Subject: Lockable front bezel for our 1U server

Hello,

We need a lockable, vented front bezel for our 1U rack server. In shared server rooms, people lean on power buttons and pull the wrong drive. The bezel should keep hands off while the server runs and draws its air through it. We expect to need 30,000 a year, at a middle price.

One technician fits and removes it from the front, without tools. Unlocked, it stays on by itself and is released with a thumb, at 20 N or less. Locked, a 50 N shove on the release must not open it. The key must come out in both states.

The locked bezel must stay on and take no lasting bend when someone pulls it outward with 100 N, at either end or in the middle. A flat hand leaning on the vents with 50 N should leave no dent, and an 8 mm ball must not pass through them. The server makes 500 W of heat and draws 28 litres of air a second; the bezel may cost 20 Pa of pressure. It works indoors at 5 to 45 °C. Large metal parts must be bonded to the chassis.

Height is limited by the EIA-310 1U panel, 43.65 mm. Overall depth may be 27 mm, so that rack doors close, and mass 300 g.

The bezel sits between the server's steel ears, 440.5 to 440.9 mm apart. The right ear takes two tabs, 9 x 2.5 mm and 4 mm long, centred 10 mm either side of the mid-line. The left ear takes one central catch, 11 mm wide and 3 mm long, and two guide lugs, 2 x 3 mm and 1.4 mm long, 17 mm either side, in grooves open to the front. Tabs and catch bear 11.5 mm in front of the bezel's back.

It will be made in a small castings, mouldings and pressings shop. Its dies open straight, without side cores, and assembly is by hand.

## Design

**What the brief comes down to**

- A 100 N pull in the middle puts 50 N on each end and bends the whole length. At the left end, the catch carries all 100 N.
- A hand pushes the vents toward the server with 50 N.
- The length has to fit the narrowest ear gap, yet still hold in the widest.

**Decisions**

1. **Length and swing.** I make the frame 440 ±0.3 mm long, coat included, so the longest one has 0.2 mm free in the narrowest gap. Aluminium outgrows the steel ears by 440 × (23 − 12) × 10⁻⁶ × 25 K = 0.12 mm between 20 and 45 °C, which still leaves 0.08 mm. The bezel hooks in at the right and swings at the left. From the right-hand hooks to the back left corner is √(440² + 11.5²) = 440.15 mm, so a square corner would need 0.15 mm more in the swing and jam when hot. The ends therefore fall back 3° behind the catches.

2. **A metal frame.** Air needs wide windows, so two slender rails carry the bending. Each is 12.5 mm deep and about 2.5 mm thick. At the bridge, the stress is 50 N × 208 mm / (2 × 2.5 × 12.5²/6 mm³) = 80 MPa, against a yield of about 160 MPa for A380 aluminium.
   - *Glass-filled plastic* loses. The aluminium rails alone bow about 3 mm; at an eighth of the stiffness they would bow about 24 mm. That draws the ends together by roughly 2.4 × 24²/440 = 3 mm, enough to pull the catch out. Thin steel vents fixed to them would share the load, but would bend far past yield.
   - *Die-cast zinc* loses on mass. Rails and face plates hold about 40 cm³: 110 g in aluminium, 265 g in zinc. The difference breaks the 300 g limit.

3. **A separate steel grille.** Casting the vents into the frame would need about 300 core pins, with thin webs to fill and flash to trim by hand. A pressed channel of 0.8 mm HC340LA gives the same pattern in one tool. I estimate that a 50 N hand puts about 200 MPa on the honeycomb's webs. Soft DC01 would just yield there, and a single thumb might dent it from about 25 N; HC340LA yields at 340 MPa or more. Wider webs would cost air, and thicker sheet would bring the bends within one thickness of the cells. Its hexagons are 5.4 mm across flats at a pitch of 6.5 mm, so (5.4/6.5)² = 69% is open. The outermost cells run through the bends and up to 2.2 mm down the flanges.

4. **Holding the grille against a hand.** Between its screws, the grille spans up to 216 mm. Taken as a simple beam, its two flanges, 5.8 mm deep below the cells, would see 50 × 216/4 / (2 × 0.8 × 5.8²/6) = 300 MPa. That is 88% of yield, before the corners of the cells add to it. A ledge on each rail near the middle of each window shortens the span to 124 mm at most, and so brings the stress down to about 170 MPa. The flanges snap past these four ledges, which overlap them by 0.5 mm a side. Two riveted brackets tie the flanges together and take the screws at the bridge and the right end.

5. **A spring latch, with a lock that only blocks it.** If the lock's cam were itself the catch, an unlocked bezel would fall off. A slider does the latching instead. Its nose stands 3 mm out and it travels 4 mm, so the open nose lies 1 mm inside the end. The nose is square in front, so a pull has no component that opens it. Behind, a 37° ramp lets it snap in.
   - *A spring arm moulded on the slider* loses. Beside the slider there is room for about 12 mm. An arm 1 mm thick, bent 4 mm, strains by 1.5 × 1 × 4/12² = 4%, too much for acetal in repeated use.
   - Two wire springs of 0.72 N/mm do it. They are 12.2 mm long free, 9.5 fitted and 5.5 at full stroke. Together they give 2 × 0.72 × 2.7 = 3.9 N at rest and 9.6 N when open.

6. **Spring seats without side cores.** The spring pegs have to drop in from behind, so their seats are forks open to the rear with a 3.6 mm gap. A 4.6 mm spring would lap each prong by only 0.5 mm, less its float. A 6 mm washer bridges the fork. The pegs are longer than free spring and washer, so both sit wholly on them before the slider goes in. Ramps on the forks squeeze the springs as it goes in.

7. **The latch cover.** A pull passes from the nose to a 1.6 mm steel plate behind the slider. With the load 1.5 mm outside the end and the heel bearing at 17 mm, the plate's tongue takes 100 × 18.5/16.5 = 112 N. As a beam between its screws, the plate sees about 112 × 29.4/4 / (19 × 1.6²/6) = 100 MPa. That leaves out the overhang: the tongue is loaded 7.5 mm ahead of the screws, which adds bending along the plate.

8. **The lock.** A bought miniature tubular lock has a 10 mm barrel. With a 20 mm barrel, the stack of head, barrel, cam, washers and screw would fill all 27 mm. Its flats sit in a flatted collar 5.8 mm deep. Locked, the cam stands 0.25 mm behind the slider's heel. The cam's tip is an arc about the spindle, so a forced slider pushes through the axis and does not turn it.

**How each piece is made**

- **Frame:** die-cast A380, one cavity, straight pull, then powder coated. It needs draft of 1° outside and 2° inside, cored bosses and rounded rib roots. The ledges are formed through the windows. Tabs, bosses and slider track are masked.
- **Grille and brackets:** progressive dies. The grille is coated after bending, with its rivet countersinks masked; the brackets are galvanised DX51D. Webs stay thicker than the sheet.
- **Slider:** moulded acetal, straight pull, cored from behind.
- **Springs:** coiled from stainless wire, with closed ends.
- **Latch cover:** blanked from galvanised strip and tumbled, since the slider runs on it.
- **Cam:** pierced and blanked in one stroke, tumbled and zinc plated.
- **Bought:** lock with two keys and nut, eight M3 x 8 thread-rolling screws, four 2 mm rivets, two seat washers, and the cam's screw and washers.

**Order of assembly**

1. Put the lock into the frame from the front and tighten its nut from behind.
2. Fit the cam in the unlocked position, then its large washer, spring washer and screw.
3. Grease the slider's pegs, add springs and washers, and press the slider in from behind.
4. Fit the latch cover with two screws.
5. Rivet the brackets into the grille.
6. Snap the grille past the ledges and fit six screws, starting at the bridge. Round holes there place it; slots elsewhere take up scatter in the lengths.

**Check against the brief**

- **Height, depth, mass:** met; 42 mm, 23.8 mm over the lock's head, 230 g.
- **Fit between the ears, 5 to 45 °C:** to be tested. There is only 0.08 mm to spare when hot, and ±0.3 mm is a tight band for a coated casting of this length.
- **No tools; stays on when unlocked; key out in both states:** met.
- **Thumb force of 20 N:** to be tested. The springs give 9.6 N; I expect 12 to 15 N with friction.
- **50 N on the locked release:** to be tested. The slider can move about 0.5 mm: 0.25 mm to the cam, then the play in lock and cam.
- **100 N pull, no lasting bend:** not shown for the latch cover. Its stress with the overhang has to be worked out before release, and a minimum yield agreed for the strip, since DX51D guarantees none; if it falls short, the cover needs a stronger grade or thicker plate. The other parts are met by calculation. Rails see 80 MPa of 160; the grille, which bends with the rails, I estimate at 120 at most. One tab loaded at its tip sees 100 × 4/(9 × 2.5²/6) = 43 MPa, and the acetal nose about 100 × 2/(11 × 4.5²/6) = 5 MPa.
- **100 N pull, stays on:** to be tested. In the widest gap, with the shortest frame, the nose keeps 3 − 0.25 − 1.2 = 1.55 mm in the ear, and about 1.3 mm after play in lock and cam.
- **50 N hand without a dent:** to be tested. The flanges hold, and I estimate the honeycomb's webs at 200/340 = 59% of yield, which has to be proved with a 50 N push before release. A single thumb may still dent them from about 25 × 340/200 = 42 N.
- **8 mm ball:** met; cells are 6.2 mm across corners.
- **20 Pa:** to be tested. About 7,800 mm² of opening gives 3.6 m/s, and one velocity head is 8 Pa.
- **Bonding:** missed. It runs through rivets, brackets and screws to the bare tabs, which touch the ear only loosely. A spring contact on the frame's bare metal must press on bare steel at the right ear; its place and force have to be worked out and the bond tested before release, and it adds a part and some fitting force.
- **Middle price at 30,000 a year:** not costed.

One assembly risk remains: on a dry peg, a seat washer may cock on its ramp, hence the grease.

The model below lacks the spring contact for bonding.

design.py (build123d, millimetres) builds the pieces and their assembly, and ends with product, the parts list, where each made piece names the folder of its shop programs. Its other words: bodies: what moves as one, the first standing still; joins: how the copies of a body hold; joints: a tree, each at 0 in the pose drawn; holds_by: the pair that keeps a setting, or hand, or load; stops: copies that meet at the end of a range; springs: their two ends; order: each copy with the way it comes from, and how far; show: about six seconds of the product at work; set: formed after fitting; part_of: the larger machine; yearly: how many are made in a year; spec: the ratings, loads, sizes and flows of such a product; tools: tool points with their payload; tolerances: datums, sizes and fits that matter, by piece.

FILE: design.py
"""Locking front bezel for a 1U rack server. It lies on its back: x along it, z toward the cold aisle."""

from math import cos, pi, radians, sqrt, tan

from build123d import *


# Frame, die-cast: within the EIA-310 1U panel (43.65 high, 450 between the posts)
LENGTH, WIDTH, DEPTH = 440, 42, 23.5
CROWN_R, EDGE_R, LEFT_EDGE_R, RIGHT_EDGE_R, SCOOP_EDGE_R = 120, 2, 0.6, 1.8, 0.8
BLOCK, WINDOW = 44.5, 168  # the lock's block and the bridge are equally long
RAIL_TOP, SCOOP_R, SCOOP_LEAN = 16, 8, 30
FOOT, FOOT_H, FOOT_R, FOOT_LEAN = 3.8, 3.5, 2.5, 15
WALL = 2.7
END_WALL, INSIDE_R, ROOT_R, RIB, RIB_END_Y = 2.3, 0.9, 0.5, 2, 19.2
DRAFT, INSIDE_DRAFT, RIB_DRAFT, HOLE_DRAFT = 1, 2, 1.5, 3
END_LEAN = 3  # behind the catches the ends fall back, so that the bezel can swing between the ears
RIB_ROOT = DEPTH - WALL + 0.3
PLAY, SLIDE_PLAY = 0.25, 0.2

# Faces that enter the server's own rack ears, which stand 440.5 to 440.9 apart
LENGTH_BAND = 0.3  # plus or minus
CATCH_Z = 11.5  # front face of the nose and of the tabs
PULL, PUSH = 100, 50  # newtons: outward at either end or at the bridge, and a flat hand spread over the grille
NOSE_W, NOSE_OUT, NOSE_H, NOSE_TIP = 11, 3, 4.5, 0.5
NOSE_POCKET_X, NOSE_POCKET_H = 2, 2.5
LUG_Y, LUG_W, LUG_FRONT, LUG_REAR, LUG_OUT, LUG_R = 17, 2, 12.5, 9.5, 1.4, 0.3
TAB_Y, TAB_W, TAB_H, TAB_OUT, TAB_LEAD = 10, 9, 2.5, 4, 1.2

# Slider: its shoulder stops it at rest; its heel meets the lock's collar after the stroke, or at once the locked cam
STROKE = 4
SLIDER_TOP, PAD_X, PAD_D, PAD_TOP = 20.3, 7.5, 8.8, 21.5
GRIP_T, GRIP_L, GRIP_TOP, GRIP_R = 2.1, 8.4, 22.9, 0.3
OPENING_W, OPENING_R = 9.6, 0.4
SLIDER_WALL, SLIDER_FACE, SLIDER_R, POCKET_R, HEEL_X = 1.8, 1.4, 0.8, 0.4, 17
WING_T, WING_Y, WING_H, WING_ROOT, PEG_D, PEG_L, PEG_LEAD = 2, 11.2, 3, 1, 3, 13.4, 0.4

# Return springs, each on a washer that bridges a forked seat. Its peg is longer than free spring and washer, and runs through the fork
SPRING_D, SPRING_WIRE, SPRING_COILS, SPRING_FITTED, SPRING_FREE = 4.6, 0.45, 7, 9.5, 12.2
SEAT_WASHER_D, SEAT_WASHER_T = 6, 0.5
FORK_GAP, RAMP_Z, RAMP_L, GUIDE_Z = 3.6, 10.1, 3.3, 15
RIB_GROWTH = (RIB_ROOT - CATCH_Z) * tan(radians(RIB_DRAFT))  # a side, from the springs' axes to the ribs' roots
GUIDE_Y = NOSE_W / 2 + PLAY - RIB_GROWTH + RIB / 2
FORK_PITCH = FORK_GAP + RIB - 2 * RIB_GROWTH
SPRING_X, SPRING_Y = END_WALL + WING_T, GUIDE_Y + FORK_PITCH / 2
SEAT_X = SPRING_X + SPRING_FITTED + SEAT_WASHER_T

# Miniature tubular cam lock, in its catalogue hole of 12.2 with 10.7 across the flats
LOCK_X, LOCK_SEAT, LOCK_TURN = 29.5, 22.3, 90
HEAD_D, HEAD_H, HEAD_CHAMFER = 16, 1.5, 0.5
KEYWAY_D, POST_D, NOTCH_W, NOTCH_DEEP = 7.6, 4.8, 1.4, 0.9
BARREL_D, BARREL_AF, BARREL_L, BARREL_PITCH, LOCK_PLAY = 12, 10.5, 10, 1, 0.2
KEYWAY_DEEP, CROWN_D, CROWN_H, SPINDLE_PLAY = 4, 9, 3, 0.05
TAIL_D, TAIL_FLAT, TAIL_L, TAIL_SHOULDER, NUT_AF, NUT_H = 6, 2.3, 1.3, 0.3, 14, 2.5
TAIL_SCREW, TAIL_SCREW_L, TAIL_HEAD, TAIL_HEAD_H = 3, 6, 5.6, 2.4
COLLAR_Z = 16.5  # the barrel's flats bear in the frame from the head to here
COLLAR_R = LOCK_X - HEEL_X - STROKE + (RIB_ROOT - CATCH_Z) * tan(radians(INSIDE_DRAFT))
WASHER_D, WASHER_BORE, WASHER_T, LARGE_WASHER_D, LARGE_WASHER_T = 7, 3.2, 0.5, 9, 0.8

# Cam
CAM_T, CAM_HUB, CAM_ARM, CAM_CORNER, CAM_PLAY, CAM_GAP, CAM_ROOM = 1.5, 11, 7, 1, 0.2, 0.25, 0.4
CAM_R = LOCK_X - HEEL_X - CAM_GAP
CAM_TOP = LOCK_SEAT - BARREL_L - TAIL_SHOULDER
WASHERS_Z = CAM_TOP - CAM_T - LARGE_WASHER_T

# Grille
SHEET = 0.8
BEND_R = 0.4  # tight, to leave one thickness of flat between the whole cells and the bend
GRILLE_TOP, GRILLE_W, FLANGE_H, GRILLE_END = 13.2, 35.5, 8, 430.2
GRILLE_X = 37.5
CELL_AF, CELL_PITCH, FIRST_COLUMN, COLUMNS, ROWS = 5.4, 6.5, 49, 68, 5
COLUMN_PITCH = CELL_PITCH * cos(pi / 6)
EDGE_CELL_DEEP = 2.2  # the outermost cells run through the bend and this far down the flange
MID_COLUMNS, MID_CELL_DEEP = (14, 52), 1.5  # in the middle of each window the flange is left deeper
BRIDGE_COLUMN = 30
CELL_SIDE = CELL_AF * tan(pi / 6)
EDGE_CELL_Y = ROWS * CELL_PITCH / 2

# Ledges on the rails: the flanges snap past them, and bear on them when the grille is pushed
LEDGE_L, LEDGE_LAP, LEDGE_LAND, LEDGE_PLAY = 10, 0.5, 0.4, 0.2
LEDGE_Z = GRILLE_TOP - FLANGE_H - LEDGE_PLAY
LEDGES_X = [FIRST_COLUMN + column * COLUMN_PITCH for column in MID_COLUMNS]

# Brackets and rivets
EAR_REACH, RIVET_REACH, RIVET_Z, EAR_R = 12, 8.5, 8.4, 1
BRACKET_BACK, BRACKET_FRONT = 4.5, 3.5  # web each side of its screws
BRACKET_R, EAR_RELIEF, EAR_PLAY = 0.8, 0.4, 0.2  # the ears clear the coated flanges
BRACKET_W = GRILLE_W - 2 * (SHEET + EAR_PLAY)
RIVET_D, RIVET_HOLE, RIVET_HEAD, RIVET_ROLL, RIVET_CURL, RIVET_BORE = 2, 2.2, 3.2, 3.2, 0.5, 1.2

# Latch cover, screws and bosses
COVER_T, COVER_W, COVER_X, COVER_END, TONGUE_X, COVER_R = 1.6, 36.2, 3, 22, 0.5, 1
COVER_TOP = CATCH_Z - NOSE_H - SLIDE_PLAY
SCREW_D, SCREW_L, SCREW_PITCH, SCREW_HEAD, SCREW_HEAD_H = 3, 8, 0.5, 5.7, 1.65
BOSS_D, PILOT_D, PILOT_DEEP, PILOT_LEAD, SCREW_HOLE, SCREW_SLOT = 5.6, 2.85, 7.8, 0.3, 3.4, 4.4
COVER_SCREW_X, COVER_SCREW_Y = 8, 14.7
SCREW_Y = 1.5 * CELL_PITCH
LEFT_SCREW_X, BRIDGE_SCREW_X, RIGHT_SCREW_X = 41.5, FIRST_COLUMN + BRIDGE_COLUMN * COLUMN_PITCH, 433.5
BRACKETS_X = (BRIDGE_SCREW_X, RIGHT_SCREW_X)
BRACKET_TOP = GRILLE_TOP - SHEET
# x, y to each side, height of the boss's end, height of the screw's head
FIXINGS = [
    (COVER_SCREW_X, COVER_SCREW_Y, COVER_TOP, COVER_TOP - COVER_T),
    (LEFT_SCREW_X, SCREW_Y, GRILLE_TOP, GRILLE_TOP - SHEET),
    (BRIDGE_SCREW_X, SCREW_Y, GRILLE_TOP, BRACKET_TOP - SHEET),
    (RIGHT_SCREW_X, SCREW_Y, BRACKET_TOP, BRACKET_TOP - SHEET),
]

FROM_LEFT = (Align.MIN, Align.CENTER)
FROM_TOP = (Align.CENTER, Align.MAX)
FROM_BOTTOM = (Align.CENTER, Align.MIN)
STANDING = (Align.CENTER, Align.CENTER, Align.MIN)
HANGING = (Align.CENTER, Align.CENTER, Align.MAX)


def both_sides(x, y):
    return Locations((x, y), (x, -y))


def hang(top, bottom, draft, mode=Mode.ADD):
    """Extrudes the last sketch from top down to bottom, thinner toward its end."""
    upright = extrude(amount=top - bottom, taper=draft, mode=Mode.PRIVATE)
    add(mirror(upright, Plane.XY.offset(top / 2), mode=Mode.PRIVATE), mode=mode)


def blend(casting, end, radius=ROOT_R):
    """Rounds the corners where the last feature meets the casting, short of the feature's rear end."""
    fillet([e for e in casting.edges(Select.NEW) if e.center().Z > end + 0.1], radius)


def crowned_block(end, wall, draft, edge_r, left_r, right_r):
    """The frame's drafted, crowned outline, set in by its walls: by end at the catches, by wall at the rails' top."""
    slope = tan(radians(draft))
    width = WIDTH - 2 * wall - 2 * (RAIL_TOP - FOOT_H) * tan(radians(DRAFT)) + 2 * RAIL_TOP * slope
    with BuildPart() as block:
        with BuildSketch(Plane.YZ.offset(LENGTH / 2)) as section:
            Trapezoid(width, DEPTH + 1, 90 - draft, align=FROM_BOTTOM)
            with Locations((0, DEPTH - CROWN_R)):
                Circle(CROWN_R - wall, mode=Mode.INTERSECT)
            fillet(section.vertices().group_by(Axis.Y)[-1], edge_r)
        extrude(amount=LENGTH, both=True)
        with BuildSketch(Plane.XZ):
            with Locations((LENGTH / 2, 0)):
                Trapezoid(LENGTH - 2 * end + 2 * CATCH_Z * slope, DEPTH + 1, 90 - draft, align=FROM_BOTTOM)
        extrude(amount=WIDTH, both=True, mode=Mode.INTERSECT)
        for face, radius in ((0, left_r), (-1, right_r)):
            fillet(block.faces().sort_by(Axis.X)[face].edges().sort_by(Axis.Z)[1:], radius)
    return block.part


def behind_ends(reach):
    """What lies beyond the end walls where they fall back, up to the catches' front face."""
    back = CATCH_Z * tan(radians(END_LEAN))
    with BuildPart() as ends:
        with BuildSketch(Plane.XZ):
            for end, out in ((0, -1), (LENGTH, 1)):
                corners = [(end + out * reach, 0), (end - out * back, 0), (end, CATCH_Z), (end + out * reach, CATCH_Z)]
                Polygon(*corners[::-out], align=None)
        extrude(amount=2 * reach, both=True)
    return ends.part


def frame_skin():
    """The frame's outside: three crowned blocks, two scoops, the openings in its face, guide lugs and fixed tabs."""
    spread = tan(radians(HOLE_DRAFT))
    with BuildPart() as skin:
        add(crowned_block(0, 0, DRAFT, EDGE_R, LEFT_EDGE_R, RIGHT_EDGE_R))
        with BuildSketch(Plane.XZ) as scoops:
            with Locations(*[(BLOCK + WINDOW / 2 + i * (BLOCK + WINDOW), DEPTH + 1) for i in range(2)]):
                Trapezoid(WINDOW + 2 * tan(radians(SCOOP_LEAN)), DEPTH + 1 - RAIL_TOP, 90 - SCOOP_LEAN, rotation=180, align=FROM_BOTTOM)
            fillet(scoops.vertices().group_by(Axis.Y)[0], SCOOP_R)
        extrude(amount=WIDTH, both=True, mode=Mode.SUBTRACT)
        fillet([e for e in skin.edges(Select.NEW) if e.bounding_box().size.Y < 5 or e.center().Z > DEPTH - 1], SCOOP_EDGE_R)
        # Opening for the thumb pad
        with BuildSketch():
            with Locations((PAD_X + STROKE / 2, 0)):
                SlotCenterToCenter(STROKE, OPENING_W + 2 * (DEPTH + 1 - SLIDER_TOP) * spread)
        hang(DEPTH + 1, SLIDER_TOP, HOLE_DRAFT, Mode.SUBTRACT)
        fillet(skin.edges(Select.NEW), OPENING_R)
        # Recess for the lock's head
        with Locations((LOCK_X, 0, LOCK_SEAT)):
            Cone(HEAD_D / 2 + PLAY, HEAD_D / 2 + PLAY + HEAD_H * spread, HEAD_H, align=STANDING, mode=Mode.SUBTRACT)
        # Behind the parting, the feet and the end walls are drafted toward the rear
        with BuildSketch(Plane.YZ.offset(-1)):
            with Locations((0, FOOT_H)):
                Trapezoid(WIDTH, FOOT_H, 90 - INSIDE_DRAFT, rotation=180, align=FROM_BOTTOM)
                Rectangle(2 * WIDTH, DEPTH, align=FROM_BOTTOM)
        extrude(amount=LENGTH + 2, mode=Mode.INTERSECT)
        add(behind_ends(WIDTH), mode=Mode.SUBTRACT)
        # Guide lugs for the grooves of the left rack ear
        with BuildSketch(Plane.XY.offset(CATCH_Z)) as lugs:
            with both_sides(-LUG_OUT, LUG_Y):
                RectangleRounded(LUG_OUT + 1, LUG_W, LUG_R, align=FROM_LEFT)
        extrude(amount=LUG_FRONT - CATCH_Z, taper=HOLE_DRAFT)
        with BuildSketch():
            add(lugs.sketch_local)
        hang(CATCH_Z, LUG_REAR, HOLE_DRAFT)
        # Tabs for the slots of the right rack ear, led in at both sides and behind
        tip = LENGTH + TAB_OUT
        with BuildSketch() as tabs:
            with both_sides(LENGTH - 1, TAB_Y):
                Rectangle(TAB_OUT + 1, TAB_W, align=FROM_LEFT)
            chamfer(tabs.vertices().group_by(Axis.X)[-1], TAB_LEAD)
        hang(CATCH_Z, CATCH_Z - TAB_H, HOLE_DRAFT)
        with BuildSketch(Plane.XZ):
            with Locations((tip, CATCH_Z - TAB_H)):
                RegularPolygon(TAB_LEAD, 4)
        extrude(amount=WIDTH, both=True, mode=Mode.SUBTRACT)
    return skin.part


def over_ledges(width, bottom, side_draft):
    """Two wedges across the frame, one at the middle of each window, that widen toward the front."""
    with BuildPart() as wedges:
        with BuildSketch(Plane.XZ):
            with Locations(*[(x, RAIL_TOP) for x in LEDGES_X]):
                Trapezoid(LEDGE_L, RAIL_TOP - bottom, 90 - HOLE_DRAFT, rotation=180, align=FROM_BOTTOM)
        extrude(amount=WIDTH, both=True)
        with BuildSketch(Plane.YZ):
            with Locations((0, RAIL_TOP)):
                Trapezoid(width + 2 * (RAIL_TOP - bottom) * tan(radians(side_draft)), RAIL_TOP - bottom, 90 - side_draft, rotation=180, align=FROM_BOTTOM)
        extrude(amount=LENGTH, mode=Mode.INTERSECT)
    return wedges.part


def ledge_room():
    """The die forms the ledges through the windows, which leaves a faint flat on the rail in front of each"""
    return over_ledges(GRILLE_W + 2 * LEDGE_PLAY, LEDGE_Z, RIB_DRAFT)


def ledges():
    """Square in front, with a ramp behind for the grille's bends"""
    lip = GRILLE_W / 2 - LEDGE_LAP
    with BuildPart() as pads:
        add(over_ledges(2 * RIB_END_Y, FOOT_H, RIB_DRAFT))
        with BuildSketch(Plane.YZ):
            half = [(GRILLE_W / 2 + LEDGE_PLAY, FOOT_H), (lip, LEDGE_Z - LEDGE_LAND), (lip - LEDGE_LAND * tan(radians(HOLE_DRAFT)), LEDGE_Z)]
            Polygon(*half, *[(-y, z) for y, z in reversed(half)], align=None)
        extrude(amount=LENGTH, mode=Mode.SUBTRACT)
    return pads.part


def rear_relief(reach):
    """What lies behind the rails, between the feet."""
    with BuildPart() as relief:
        with BuildSketch(Plane.XZ) as side:
            with Locations((LENGTH / 2, 0)):
                Trapezoid(LENGTH - 2 * FOOT, FOOT_H, 90 - FOOT_LEAN, align=FROM_BOTTOM)
            fillet(side.vertices().group_by(Axis.Y)[-1], FOOT_R)
        extrude(amount=reach, both=True)
    return relief.part


def slider_ribs():
    """Guides for the slider, and forked seats whose ramps squeeze the springs as it drops in. The seats also carry the cover"""
    seat = SEAT_X - RIB_GROWTH
    with BuildPart() as ribs:
        with BuildSketch():
            for y, start in ((GUIDE_Y, 1), (GUIDE_Y + FORK_PITCH, seat)):
                clear_of_cam = LOCK_X - sqrt((CAM_R + CAM_ROOM) ** 2 - (y - RIB / 2) ** 2) + RIB_GROWTH
                with both_sides(start, y):
                    Rectangle(clear_of_cam - start, RIB, align=FROM_LEFT)
        hang(RIB_ROOT, COVER_TOP, RIB_DRAFT)
        with BuildSketch(Plane.XZ):
            face = [(seat + (RIB_ROOT - z) * tan(radians(RIB_DRAFT)), z) for z in (RAMP_Z, GUIDE_Z)]
            Polygon((0, GUIDE_Z), (0, COVER_TOP), (SEAT_X + RAMP_L, COVER_TOP), *face, align=None)
        extrude(amount=WIDTH, both=True, mode=Mode.SUBTRACT)
    return ribs.part


def make_frame():
    with BuildPart() as frame:
        add(frame_skin())
        add(crowned_block(END_WALL, WALL, INSIDE_DRAFT, INSIDE_R, ROOT_R, INSIDE_R), mode=Mode.SUBTRACT)
        add(rear_relief(WIDTH), mode=Mode.SUBTRACT)
        add(ledges())
        add(ledge_room(), mode=Mode.SUBTRACT)
        # Collar for the lock, with the standard flatted hole of a 12 mm cam lock
        with BuildSketch():
            with Locations((LOCK_X, 0)):
                Circle(COLLAR_R)
        hang(RIB_ROOT, COLLAR_Z, INSIDE_DRAFT)
        blend(frame, COLLAR_Z)
        slack = LOCK_PLAY + 2 * (LOCK_SEAT - COLLAR_Z) * tan(radians(RIB_DRAFT))
        with BuildSketch(Plane.XY.offset(COLLAR_Z)):
            with Locations((LOCK_X, 0)):
                Circle((BARREL_D + slack) / 2)
                Rectangle(BARREL_AF + slack, HEAD_D, mode=Mode.INTERSECT)
        extrude(amount=LOCK_SEAT - COLLAR_Z, taper=RIB_DRAFT, mode=Mode.SUBTRACT)
        # Ribs round the latch
        add(slider_ribs())
        blend(frame, GUIDE_Z)
        # Ribs that tie bosses to the rails; the one beside the lock shuts its block off from the window
        with BuildSketch():
            with Locations((LEFT_SCREW_X, 0)):
                Rectangle(RIB, 2 * RIB_END_Y)
            with both_sides(BRIDGE_SCREW_X, (SCREW_Y + RIB_END_Y) / 2):
                Rectangle(RIB, RIB_END_Y - SCREW_Y)
        hang(RIB_ROOT, GRILLE_TOP, RIB_DRAFT)
        blend(frame, GRILLE_TOP, ROOT_R + 0.1)
        # Bosses, cored for thread-rolling screws; those close to a wall run into it
        for x, y, end, _ in FIXINGS:
            root = BOSS_D + 2 * (RIB_ROOT - end) * tan(radians(RIB_DRAFT))
            with BuildSketch():
                with both_sides(x, y):
                    Circle(root / 2)
                    if x == RIGHT_SCREW_X:
                        Rectangle(LENGTH - END_WALL / 2 - x, root, align=FROM_LEFT)
                if x == COVER_SCREW_X:
                    with both_sides(x, (y + RIB_END_Y) / 2):
                        Rectangle(root, RIB_END_Y - y)
            hang(RIB_ROOT, end, RIB_DRAFT)
            blend(frame, end)
            with Locations((x, y, end), (x, -y, end)):
                Cone(PILOT_D / 2, PILOT_D / 2 - PILOT_DEEP * tan(radians(DRAFT)), PILOT_DEEP, align=STANDING, mode=Mode.SUBTRACT)
                Cone(PILOT_D / 2 + PILOT_LEAD, 0, PILOT_D / 2 + PILOT_LEAD, align=STANDING, mode=Mode.SUBTRACT)
        # Notch that guides the nose, open to the rear
        with BuildSketch(Plane.YZ.offset(-1)):
            top = CATCH_Z + SLIDE_PLAY
            Trapezoid(NOSE_W + 2 * PLAY + 2 * top * tan(radians(INSIDE_DRAFT)), top, 90 - INSIDE_DRAFT, align=FROM_BOTTOM)
        extrude(amount=END_WALL + 2, mode=Mode.SUBTRACT)
    return frame.part

def make_slider():
    """Origin: on the pad's axis, level with the nose's front face."""
    left, right, top = END_WALL - PAD_X, HEEL_X - PAD_X, SLIDER_TOP - CATCH_Z
    pad_top, tip = PAD_TOP - CATCH_Z, -NOSE_OUT - PAD_X
    with BuildPart() as slider:
        with BuildSketch() as body:
            with Locations((left, 0)):
                RectangleRounded(right - left, NOSE_W, SLIDER_R, align=FROM_LEFT)
        extrude(amount=top, taper=INSIDE_DRAFT)
        add(body.sketch)
        hang(0, -NOSE_H, DRAFT)
        # Wings, flared at the root, and pegs for the springs
        with BuildSketch() as wings:
            with Locations((left, 0)):
                Rectangle(WING_T, 2 * WING_Y, align=FROM_LEFT)
            with Locations((left + WING_T, 0)):
                Trapezoid(NOSE_W + 2 * WING_ROOT, 2 * WING_ROOT, 45, rotation=-90, align=FROM_BOTTOM)
        extrude(amount=WING_H, taper=INSIDE_DRAFT)
        add(wings.sketch)
        hang(0, -NOSE_H, DRAFT)
        with BuildSketch(Plane.YZ.offset(left + WING_T / 2)):
            with Locations((SPRING_Y, 0), (-SPRING_Y, 0)):
                Circle(PEG_D / 2)
        extrude(amount=WING_T / 2 + PEG_L)
        chamfer(slider.edges(Select.LAST).filter_by(GeomType.CIRCLE).group_by(Axis.X)[-1], PEG_LEAD)
        # Nose for the pocket of the left rack ear: square in front, a ramp behind, 37 degrees off the way in
        with BuildSketch():
            with Locations((tip, 0)):
                Rectangle(left + 1 - tip, NOSE_W, align=FROM_LEFT)
        hang(0, -NOSE_H, DRAFT)
        with BuildSketch(Plane.XZ):
            Polygon((tip, -NOSE_TIP), (tip, -NOSE_H), (tip + NOSE_OUT, -NOSE_H), align=None)
        extrude(amount=NOSE_W, both=True, mode=Mode.SUBTRACT)
        # Thumb pad with its rib
        with BuildSketch(Plane.XY.offset(top)):
            Circle(PAD_D / 2)
        extrude(amount=pad_top - top, taper=HOLE_DRAFT)
        with BuildSketch(Plane.XY.offset(pad_top)):
            RectangleRounded(GRIP_T, GRIP_L, GRIP_R)
        extrude(amount=GRIP_TOP - PAD_TOP, taper=HOLE_DRAFT)
        fillet(slider.edges().group_by(Axis.Z)[-1], GRIP_R * 2 / 3)
        # Cored out from behind
        with BuildSketch(Plane.XY.offset(-NOSE_H)):
            with Locations((left + SLIDER_WALL, 0)):
                RectangleRounded(right - left - 2 * SLIDER_WALL, NOSE_W - 2 * SLIDER_WALL, 1, align=FROM_LEFT)
        extrude(amount=NOSE_H + top - SLIDER_FACE, taper=DRAFT, mode=Mode.SUBTRACT)
        fillet(slider.edges(Select.LAST).group_by(Axis.Z)[-1], POCKET_R)
        with BuildSketch(Plane.XY.offset(-NOSE_H)):
            with Locations((NOSE_POCKET_X - PAD_X, 0)):
                Rectangle(PAD_X - NOSE_POCKET_X, NOSE_W - 2 * SLIDER_WALL, align=FROM_LEFT)
        extrude(amount=NOSE_POCKET_H, taper=DRAFT, mode=Mode.SUBTRACT)
        fillet(slider.edges(Select.LAST).filter_by(lambda e: e.center().X < left and e.center().Z > 1 - NOSE_H), POCKET_R)
    return slider.part

def make_spring():
    """The room that its coils take, as fitted"""
    with BuildPart() as spring:
        with BuildSketch():
            Circle(SPRING_D / 2)
            Circle(SPRING_D / 2 - SPRING_WIRE, mode=Mode.SUBTRACT)
        extrude(amount=SPRING_FITTED)
    return spring.part


def make_lock_body():
    """Origin: under the head. The key goes in and comes out at either of the two notches."""
    floor = HEAD_H - KEYWAY_DEEP
    with BuildPart() as body:
        Cylinder(HEAD_D / 2, HEAD_H, align=STANDING)
        chamfer(body.edges().group_by(Axis.Z)[-1], HEAD_CHAMFER)
        with BuildSketch():
            Circle(BARREL_D / 2)
            Rectangle(BARREL_AF, HEAD_D, mode=Mode.INTERSECT)
        extrude(amount=-BARREL_L)
        Hole(KEYWAY_D / 2)
        with BuildSketch(Plane.XY.offset(floor)):
            with PolarLocations(0, 2, 180, 2 * LOCK_TURN):
                Rectangle(KEYWAY_D / 2 + NOTCH_DEEP, NOTCH_W, align=FROM_LEFT)
        extrude(amount=KEYWAY_DEEP, mode=Mode.SUBTRACT)
        with Locations((0, 0, floor + SPINDLE_PLAY)):
            Cylinder(CROWN_D / 2 + SPINDLE_PLAY, CROWN_H + 2 * SPINDLE_PLAY, align=HANGING, mode=Mode.SUBTRACT)
    return body.part


def make_lock_spindle():
    """Origin: as the lock's body. Unlocked, the groove in its post and the cam's arm point to -y."""
    floor, shoulder = HEAD_H - KEYWAY_DEEP, CAM_TOP - LOCK_SEAT
    with BuildPart() as spindle:
        with Locations((0, 0, floor)):
            Cylinder(POST_D / 2, KEYWAY_DEEP - 0.1, align=STANDING)
            with Locations((0, -POST_D / 2)):
                Box(NOTCH_W, 2 * NOTCH_DEEP, KEYWAY_DEEP, align=STANDING, mode=Mode.SUBTRACT)
            Cylinder(CROWN_D / 2, CROWN_H, align=HANGING)
            Cylinder(KEYWAY_D / 2 - SPINDLE_PLAY, floor - shoulder, align=HANGING)
        with BuildSketch(Plane.XY.offset(shoulder)):
            Circle(TAIL_D / 2)
            with Locations((0, TAIL_FLAT)):
                Rectangle(TAIL_D, TAIL_D, align=FROM_TOP, mode=Mode.INTERSECT)
        extrude(amount=-TAIL_L)
        with Locations((0, 0, shoulder - TAIL_L)):
            Cylinder(TAIL_SCREW / 2, TAIL_SCREW_L + 1, align=STANDING, mode=Mode.SUBTRACT)
    return spindle.part


def make_lock_nut():
    with BuildPart() as nut:
        with BuildSketch():
            RegularPolygon(NUT_AF / 2, 6, major_radius=False, rotation=30)
            Circle(BARREL_D / 2, mode=Mode.SUBTRACT)
        extrude(amount=NUT_H)
    return nut.part


def make_cam():
    """It blocks the slider when locked. Its tip is an arc about the spindle, so that a forced slider can't turn it"""
    with BuildPart() as cam:
        with BuildSketch() as plan:
            Rectangle(CAM_ARM, CAM_R + 1, align=FROM_TOP)
            Circle(CAM_R, mode=Mode.INTERSECT)
            Circle(CAM_HUB / 2)
            fillet(plan.vertices().filter_by(lambda v: v.Y < -1), CAM_CORNER)
        extrude(amount=CAM_T)
        with BuildSketch() as hole:
            Circle((TAIL_D + CAM_PLAY) / 2)
            with Locations((0, TAIL_FLAT + CAM_PLAY / 2)):
                Rectangle(CAM_HUB, CAM_HUB, align=FROM_TOP, mode=Mode.INTERSECT)
        extrude(amount=CAM_T, mode=Mode.SUBTRACT)
    return cam.part


def make_latch_cover():
    """Origin: between its screws. The tongue fills the notch behind the nose"""
    with BuildPart() as cover:
        with BuildSketch() as plan:
            with Locations((COVER_X - COVER_SCREW_X, 0)):
                Rectangle(COVER_END - COVER_X, COVER_W, align=FROM_LEFT)
            with Locations((TONGUE_X - COVER_SCREW_X, 0)):
                Rectangle(COVER_SCREW_X, NOSE_W - 2 * PLAY, align=FROM_LEFT)
            fillet(plan.vertices(), COVER_R)
            with both_sides(0, COVER_SCREW_Y):
                Circle(SCREW_HOLE / 2, mode=Mode.SUBTRACT)
        extrude(amount=COVER_T)
    return cover.part


def channel(width, height, radius, start, end):
    """A channel of the grille's sheet along x, open downward, its top at z = 0."""
    with BuildPart() as bent:
        with BuildSketch(Plane.YZ.offset(start)):
            RectangleRounded(width, 2 * height, radius + SHEET, align=FROM_TOP)
            with Locations((0, -SHEET)):
                RectangleRounded(width - 2 * SHEET, 2 * height, radius, align=FROM_TOP, mode=Mode.SUBTRACT)
            Rectangle(width, height, align=FROM_TOP, mode=Mode.INTERSECT)
        extrude(amount=end - start)
    return bent.part


def cells():
    """The middles of the whole hexagons. Two under the bridge stay shut for its screws, as do the edge cells beside them"""
    spots = []
    for column in range(COLUMNS):
        rows = ROWS - 1 + column % 2
        ys = [(row - (rows - 1) / 2) * CELL_PITCH for row in range(rows)]
        spots += [(FIRST_COLUMN + column * COLUMN_PITCH, y) for y in ys if (column, abs(y)) != (BRIDGE_COLUMN, SCREW_Y)]
    return spots


def edge_cells():
    """Where the outermost cells lie, and how far down the flange each runs."""
    return [(FIRST_COLUMN + column * COLUMN_PITCH, MID_CELL_DEEP if column in MID_COLUMNS else EDGE_CELL_DEEP)
            for column in range(0, COLUMNS, 2) if column != BRIDGE_COLUMN]


def make_grille():
    """Origin: on its front face, at the frame's left end."""
    with BuildPart() as grille:
        add(channel(GRILLE_W, FLANGE_H, BEND_R, GRILLE_X, GRILLE_END))
        with Locations(*rivet_places(RIVET_Z - GRILLE_TOP)):
            CounterSinkHole(RIVET_HOLE / 2, RIVET_HEAD / 2, 2 * SHEET, 90)
        with BuildSketch(Plane.XZ) as side:
            with Locations((GRILLE_X, 1)):
                RectangleRounded(GRILLE_END - GRILLE_X, FLANGE_H + 1, EAR_R, align=(Align.MIN, Align.MAX))
            for x, deep in edge_cells():
                with Locations((x, -BEND_R - SHEET)):
                    Trapezoid(2 * CELL_SIDE, deep - BEND_R - SHEET, 60, rotation=180, align=FROM_BOTTOM, mode=Mode.SUBTRACT)
        extrude(amount=GRILLE_W, both=True, mode=Mode.INTERSECT)
        with BuildSketch():
            with Locations(*cells()):
                RegularPolygon(CELL_AF / 2, 6, major_radius=False)
            with Locations(*[(x, 0) for x, _ in edge_cells()]), PolarLocations(0, 2):
                half = [(CELL_SIDE / 2, EDGE_CELL_Y - CELL_AF / 2), (CELL_SIDE, EDGE_CELL_Y), (CELL_SIDE, GRILLE_W)]
                Polygon(*half, *[(-x, y) for x, y in reversed(half)], align=None)
            # Round at the bridge, which places it; slots at the end take up the scatter of the lengths
            with both_sides(BRIDGE_SCREW_X, SCREW_Y):
                Circle(SCREW_HOLE / 2)
            with both_sides(LEFT_SCREW_X, SCREW_Y):
                SlotOverall(SCREW_SLOT, SCREW_HOLE)
        extrude(amount=-BEND_R - SHEET, mode=Mode.SUBTRACT)
    return grille.part


def rivet_places(z):
    """On the outside of the grille's flanges, facing out."""
    return [Location((x - RIVET_REACH, side * GRILLE_W / 2, z), (-90 * side, 0, 0)) for x in BRACKETS_X for side in (1, -1)]


def make_grille_bracket():
    """Origin: on its front face, between its screws. Its ears tie the grille's flanges together."""
    height, bend = FLANGE_H - SHEET, BRACKET_R + SHEET
    with BuildPart() as bracket:
        add(channel(BRACKET_W, height, BRACKET_R, -EAR_REACH, BRACKET_FRONT))
        with BuildSketch(Plane.XZ) as side:
            Polygon((-EAR_REACH, -height), (BRACKET_FRONT, -height), (BRACKET_FRONT, 1), (-BRACKET_BACK, 1),
                    (-BRACKET_BACK, -bend - EAR_RELIEF), (-EAR_REACH, -bend - EAR_RELIEF), align=None)
            fillet(side.vertices().filter_by(lambda v: v.Y < 0 and v.X != -BRACKET_BACK), EAR_R)
            with Locations((-RIVET_REACH, RIVET_Z - BRACKET_TOP)):
                Circle(RIVET_HOLE / 2, mode=Mode.SUBTRACT)
        extrude(amount=GRILLE_W, both=True, mode=Mode.INTERSECT)
        with BuildSketch():
            with both_sides(0, SCREW_Y):
                SlotOverall(SCREW_SLOT, SCREW_HOLE)
        extrude(amount=-SHEET, mode=Mode.SUBTRACT)
    return bracket.part


def make_rivet():
    """Countersunk semi-tubular rivet, rolled over. Origin: the top of its head. Setting it also closes the ear's play"""
    grip, sunk = 2 * SHEET + EAR_PLAY, (RIVET_HEAD - RIVET_D) / 2
    with BuildPart() as rivet:
        with BuildSketch(Plane.XZ) as section:
            Polygon((0, 0), (0, -grip), (RIVET_BORE / 2, -grip), (RIVET_BORE / 2, -grip - RIVET_CURL), (RIVET_ROLL / 2, -grip - RIVET_CURL),
                    (RIVET_ROLL / 2, -grip), (RIVET_D / 2, -grip), (RIVET_D / 2, -sunk), (RIVET_HEAD / 2, 0), align=None)
            fillet(section.vertices().group_by(Axis.Y)[0], RIVET_CURL * 0.7)
        revolve(axis=Axis.Z)
    return rivet.part


def pan_screw(shank, length, head, head_h):
    """Its thread, point and cross recess are drawn plain"""
    with BuildPart() as screw:
        Cylinder(head / 2, head_h, align=STANDING)
        fillet(screw.edges().group_by(Axis.Z)[-1], head_h / 2)
        Cylinder(shank / 2, length, align=HANGING)
        with Locations((0, 0, head_h)), PolarLocations(0, 2, 0, 180):
            Box(shank, shank / 4, head_h / 2, align=HANGING, mode=Mode.SUBTRACT)
    return screw.part


def make_screw():
    return pan_screw(SCREW_D, SCREW_L, SCREW_HEAD, SCREW_HEAD_H)


def make_cam_screw():
    return pan_screw(TAIL_SCREW, TAIL_SCREW_L, TAIL_HEAD, TAIL_HEAD_H)


def make_washer(across=WASHER_D, thick=WASHER_T):
    with BuildPart() as washer:
        Cylinder(across / 2, thick, align=STANDING)
        Hole(WASHER_BORE / 2)
    return washer.part


if __name__ == "__main__":
    bracket, rivet, screw, spring = make_grille_bracket(), make_rivet(), make_screw(), make_spring()
    seat_washer = make_washer(SEAT_WASHER_D, SEAT_WASHER_T)
    assembly = Compound(children=[
        Location((0, 0, 0)) * make_frame(),  # Frame-1
        Location((0, 0, GRILLE_TOP)) * make_grille(),  # Grille-1
        *[Location((x, 0, BRACKET_TOP)) * bracket for x in BRACKETS_X],  # Grille bracket
        *[place * rivet for place in rivet_places(RIVET_Z)],  # Rivet
        Location((PAD_X, 0, CATCH_Z)) * make_slider(),  # Slider-1
        *[Location((SPRING_X, y, CATCH_Z), (0, 90, 0)) * spring for y in (SPRING_Y, -SPRING_Y)],  # Return spring
        *[Location((SEAT_X, y, CATCH_Z), (0, -90 - RIB_DRAFT, 0)) * seat_washer for y in (SPRING_Y, -SPRING_Y)],  # Seat washer
        Location((COVER_SCREW_X, 0, COVER_TOP - COVER_T)) * make_latch_cover(),  # Latch cover-1
        Location((LOCK_X, 0, LOCK_SEAT)) * make_lock_body(),  # Lock body-1
        Location((LOCK_X, 0, LOCK_SEAT)) * make_lock_spindle(),  # Lock spindle-1
        Location((LOCK_X, 0, COLLAR_Z - NUT_H)) * make_lock_nut(),  # Lock nut-1
        Location((LOCK_X, 0, CAM_TOP - CAM_T)) * make_cam(),  # Cam-1
        Location((LOCK_X, 0, WASHERS_Z)) * make_washer(LARGE_WASHER_D, LARGE_WASHER_T),  # Large washer-1
        Location((LOCK_X, 0, WASHERS_Z - WASHER_T)) * make_washer(),  # Cam washer-1
        Location((LOCK_X, 0, WASHERS_Z - WASHER_T), (180, 0, 0)) * make_cam_screw(),  # Cam screw-1
        *[Location((x, side * y, head), (180, 0, 0)) * screw for x, y, _, head in FIXINGS for side in (1, -1)],  # Screw
    ])

LOCK = "miniature tubular cam lock, 12 mm barrel, quarter turn"  # sold with two keys, which stay with the user
FRONT, REAR = [0, 0, 1], [0, 0, -1]
product = {
    "name": "1U server front bezel",
    "yearly": 30000,
    "part_of": "1U rack server",
    "pieces": {
        # Metal, since rails this slender would bow out of the ears in plastic and kink the grille
        "Frame": {"folder": "frame", "material": "aluminium A380", "finish": "#dcddd8 paint"},
        "Grille": {"folder": "grille", "material": "steel HC340LA", "finish": "black paint"},  # powder coat
        "Grille bracket": {"folder": "grille_bracket", "material": "galvanised steel DX51D", "finish": "zinc steel"},
        "Slider": {"folder": "slider", "material": "acetal (POM)", "finish": "#dcddd8 plastic"},
        "Return spring": {"folder": "return_spring", "material": "stainless steel 304", "finish": "stainless steel"},  # hard-drawn spring wire
        "Latch cover": {"folder": "latch_cover", "material": "galvanised steel DX51D", "finish": "zinc steel"},
        "Cam": {"folder": "cam", "material": "steel DC01", "finish": "zinc steel"},
        "Lock body": {"bought": LOCK, "material": "zinc", "finish": "chrome",
                      "threads": [{"male": True, "d": BARREL_D, "pitch": BARREL_PITCH, "from": [0, 0, 0], "to": [0, 0, -BARREL_L]}]},
        "Lock spindle": {"bought": LOCK, "material": "zinc", "finish": "chrome",
                         "threads": [{"male": False, "d": TAIL_SCREW, "pitch": 0.5, "from": [0, 0, CAM_TOP - LOCK_SEAT - TAIL_L],
                                      "to": [0, 0, CAM_TOP - LOCK_SEAT - TAIL_L + TAIL_SCREW_L + 1]}]},
        "Lock nut": {"bought": f"panel nut M{BARREL_D}x{BARREL_PITCH}, {NUT_AF} across flats, thread lock", "material": "mild steel S235", "finish": "zinc steel",
                     "threads": [{"male": False, "d": BARREL_D, "pitch": BARREL_PITCH, "from": [0, 0, 0], "to": [0, 0, NUT_H]}]},
        "Large washer": {"bought": f"large washer ISO 7093, {WASHER_BORE} x {LARGE_WASHER_D} x {LARGE_WASHER_T}", "material": "mild steel S235", "finish": "zinc steel"},
        "Seat washer": {"bought": f"small washer ISO 7092, {WASHER_BORE} x {SEAT_WASHER_D} x {SEAT_WASHER_T}", "material": "mild steel S235", "finish": "zinc steel"},
        "Cam washer": {"bought": f"DIN137 M{TAIL_SCREW}"},
        "Cam screw": {"bought": f"ISO7045 M{TAIL_SCREW}x{TAIL_SCREW_L}, thread lock"},
        "Screw": {"bought": f"thread-rolling screw DIN 7500 M{SCREW_D}x{SCREW_L}, button head", "material": "bolt steel 23MnB4", "finish": "zinc steel",
                  "threads": [{"male": True, "d": SCREW_D, "pitch": -SCREW_PITCH, "from": [0, 0, 0], "to": [0, 0, -SCREW_L]}]},
        "Rivet": {"bought": "countersunk semi-tubular rivet 2 x 3.5", "material": "cold-heading steel C10C", "finish": "zinc steel", "set": True},
    },
    "bodies": {"frame": ["Frame-1"], "slider": ["Slider-1"], "spindle": ["Lock spindle-1", "Cam-1", "Large washer-1", "Cam washer-1", "Cam screw-1"]},
    "joins": [["Grille-1", "Frame-1", "snap"], *[[f"Rivet-{n}", f"Grille bracket-{(n + 1) // 2}", "stake"] for n in range(1, 5)]],
    "joints": [
        # The stroke is free only while unlocked: the locked cam stops the slider after CAM_GAP
        {"name": "latch", "type": "slide", "on": "frame", "moves": "slider", "at": [PAD_X, 0, CATCH_Z], "axis": [1, 0, 0], "range": [0, STROKE]},
        # The bought lock's own pins and stops hold it at both ends, and only its key turns it
        {"name": "lock", "type": "hinge", "on": "frame", "moves": "spindle", "at": [LOCK_X, 0, LOCK_SEAT], "axis": REAR, "range": [0, LOCK_TURN],
         "holds_by": ["Lock spindle-1", "Lock body-1"]},
    ],
    "stops": [{"joint": "latch", "at": at, "between": ["Slider-1", "Frame-1"]} for at in (0, STROKE)],
    "springs": [{"copy": f"Return spring-{n}", "from": ["slider", [SPRING_X, y, CATCH_Z]], "to": ["frame", [SEAT_X - SEAT_WASHER_T, y, CATCH_Z]]}
                for n, y in ((1, SPRING_Y), (2, -SPRING_Y))],
    "order": [
        {"put": ["Frame-1"]},
        {"put": ["Lock body-1", "Lock spindle-1"], "from": FRONT, "travel": 20},
        {"put": ["Lock nut-1"], "from": REAR, "travel": 25},
        {"put": ["Cam-1"], "from": REAR, "travel": 20},
        {"put": ["Large washer-1"], "from": REAR, "travel": 20},
        {"put": ["Cam washer-1"], "from": REAR, "travel": 20},
        {"put": ["Cam screw-1"], "from": REAR, "travel": 20},
        {"group": "latch", "steps": [
            {"put": ["Slider-1"]},
            {"put": ["Return spring-1", "Return spring-2"], "from": [1, 0, 0], "travel": 20},
            {"put": ["Seat washer-1", "Seat washer-2"], "from": [1, 0, 0], "travel": 10}]},
        {"put": ["@latch"], "from": REAR, "travel": 30},  # the seats' ramps push the washers along the greased pegs and squeeze the springs
        {"put": ["Latch cover-1"], "from": REAR, "travel": 20},
        {"put": ["Screw-1", "Screw-2"], "from": REAR, "travel": 20},
        {"group": "grille", "steps": [
            {"put": ["Grille-1"]},
            {"put": ["Grille bracket-1", "Grille bracket-2"], "from": REAR, "travel": 15},
            {"put": ["Rivet-1", "Rivet-3"], "from": [0, 1, 0], "travel": 10},
            {"put": ["Rivet-2", "Rivet-4"], "from": [0, -1, 0], "travel": 10}]},
        {"put": ["@grille"], "from": REAR, "travel": 20},
        {"put": [f"Screw-{n}" for n in range(3, 9)], "from": REAR, "travel": 25},
    ],
    "show": [
        {"move": {"latch": STROKE}, "seconds": 1},
        {"move": {"latch": 0}, "seconds": 0.5},
        {"move": {"lock": LOCK_TURN}, "seconds": 1.5},
        {"move": {"lock": 0}, "seconds": 1.5},
        {"move": {"latch": STROKE}, "seconds": 1},
        {"move": {"latch": 0}, "seconds": 0.5},
    ],
    # The length from the slider's shoulder to the right end decides how far the locked nose stays in its ear
    "tolerances": {"Frame": {"datums": [[END_WALL, 0, CATCH_Z + 1], [END_WALL, WIDTH / 2 - WALL / 2, 0]],
                             "features": [{"at": [LENGTH, 0, CATCH_Z + 1], "place": LENGTH_BAND}]}},

    "spec": {
        "size": [LENGTH + NOSE_OUT + TAB_OUT, WIDTH, LOCK_SEAT + HEAD_H],
        "grams": 230,
        "mates": [],  # nose, lugs and tabs enter the server's own ears, and it is those that meet the rack
        # Once it is unlocked with the key, the left end swings out and the right tabs then unhook
        "swap": {"pull": FRONT, "grip": "Frame-1", "release": "latch", "tools": False},
        "air": {"in": FRONT, "watts": 500, "rise": 15},  # the server's heat: the bezel makes none
        "loads": [
            {"on": "Slider-1", "newtons": PULL, "way": REAR, "at": [-NOSE_OUT / 2, 0, CATCH_Z]},
            {"on": "Frame-1", "newtons": PULL, "way": REAR, "at": [LENGTH + TAB_OUT / 2, TAB_Y, CATCH_Z]},
            {"on": "Frame-1", "newtons": PULL, "way": FRONT, "at": [BLOCK + WINDOW + BLOCK / 2, 0, DEPTH]},
            {"on": "Grille-1", "newtons": PUSH, "way": REAR, "at": [LEDGES_X[1], 0, GRILLE_TOP]},
            {"joint": "latch", "newtons": 50},
        ],
    },
}
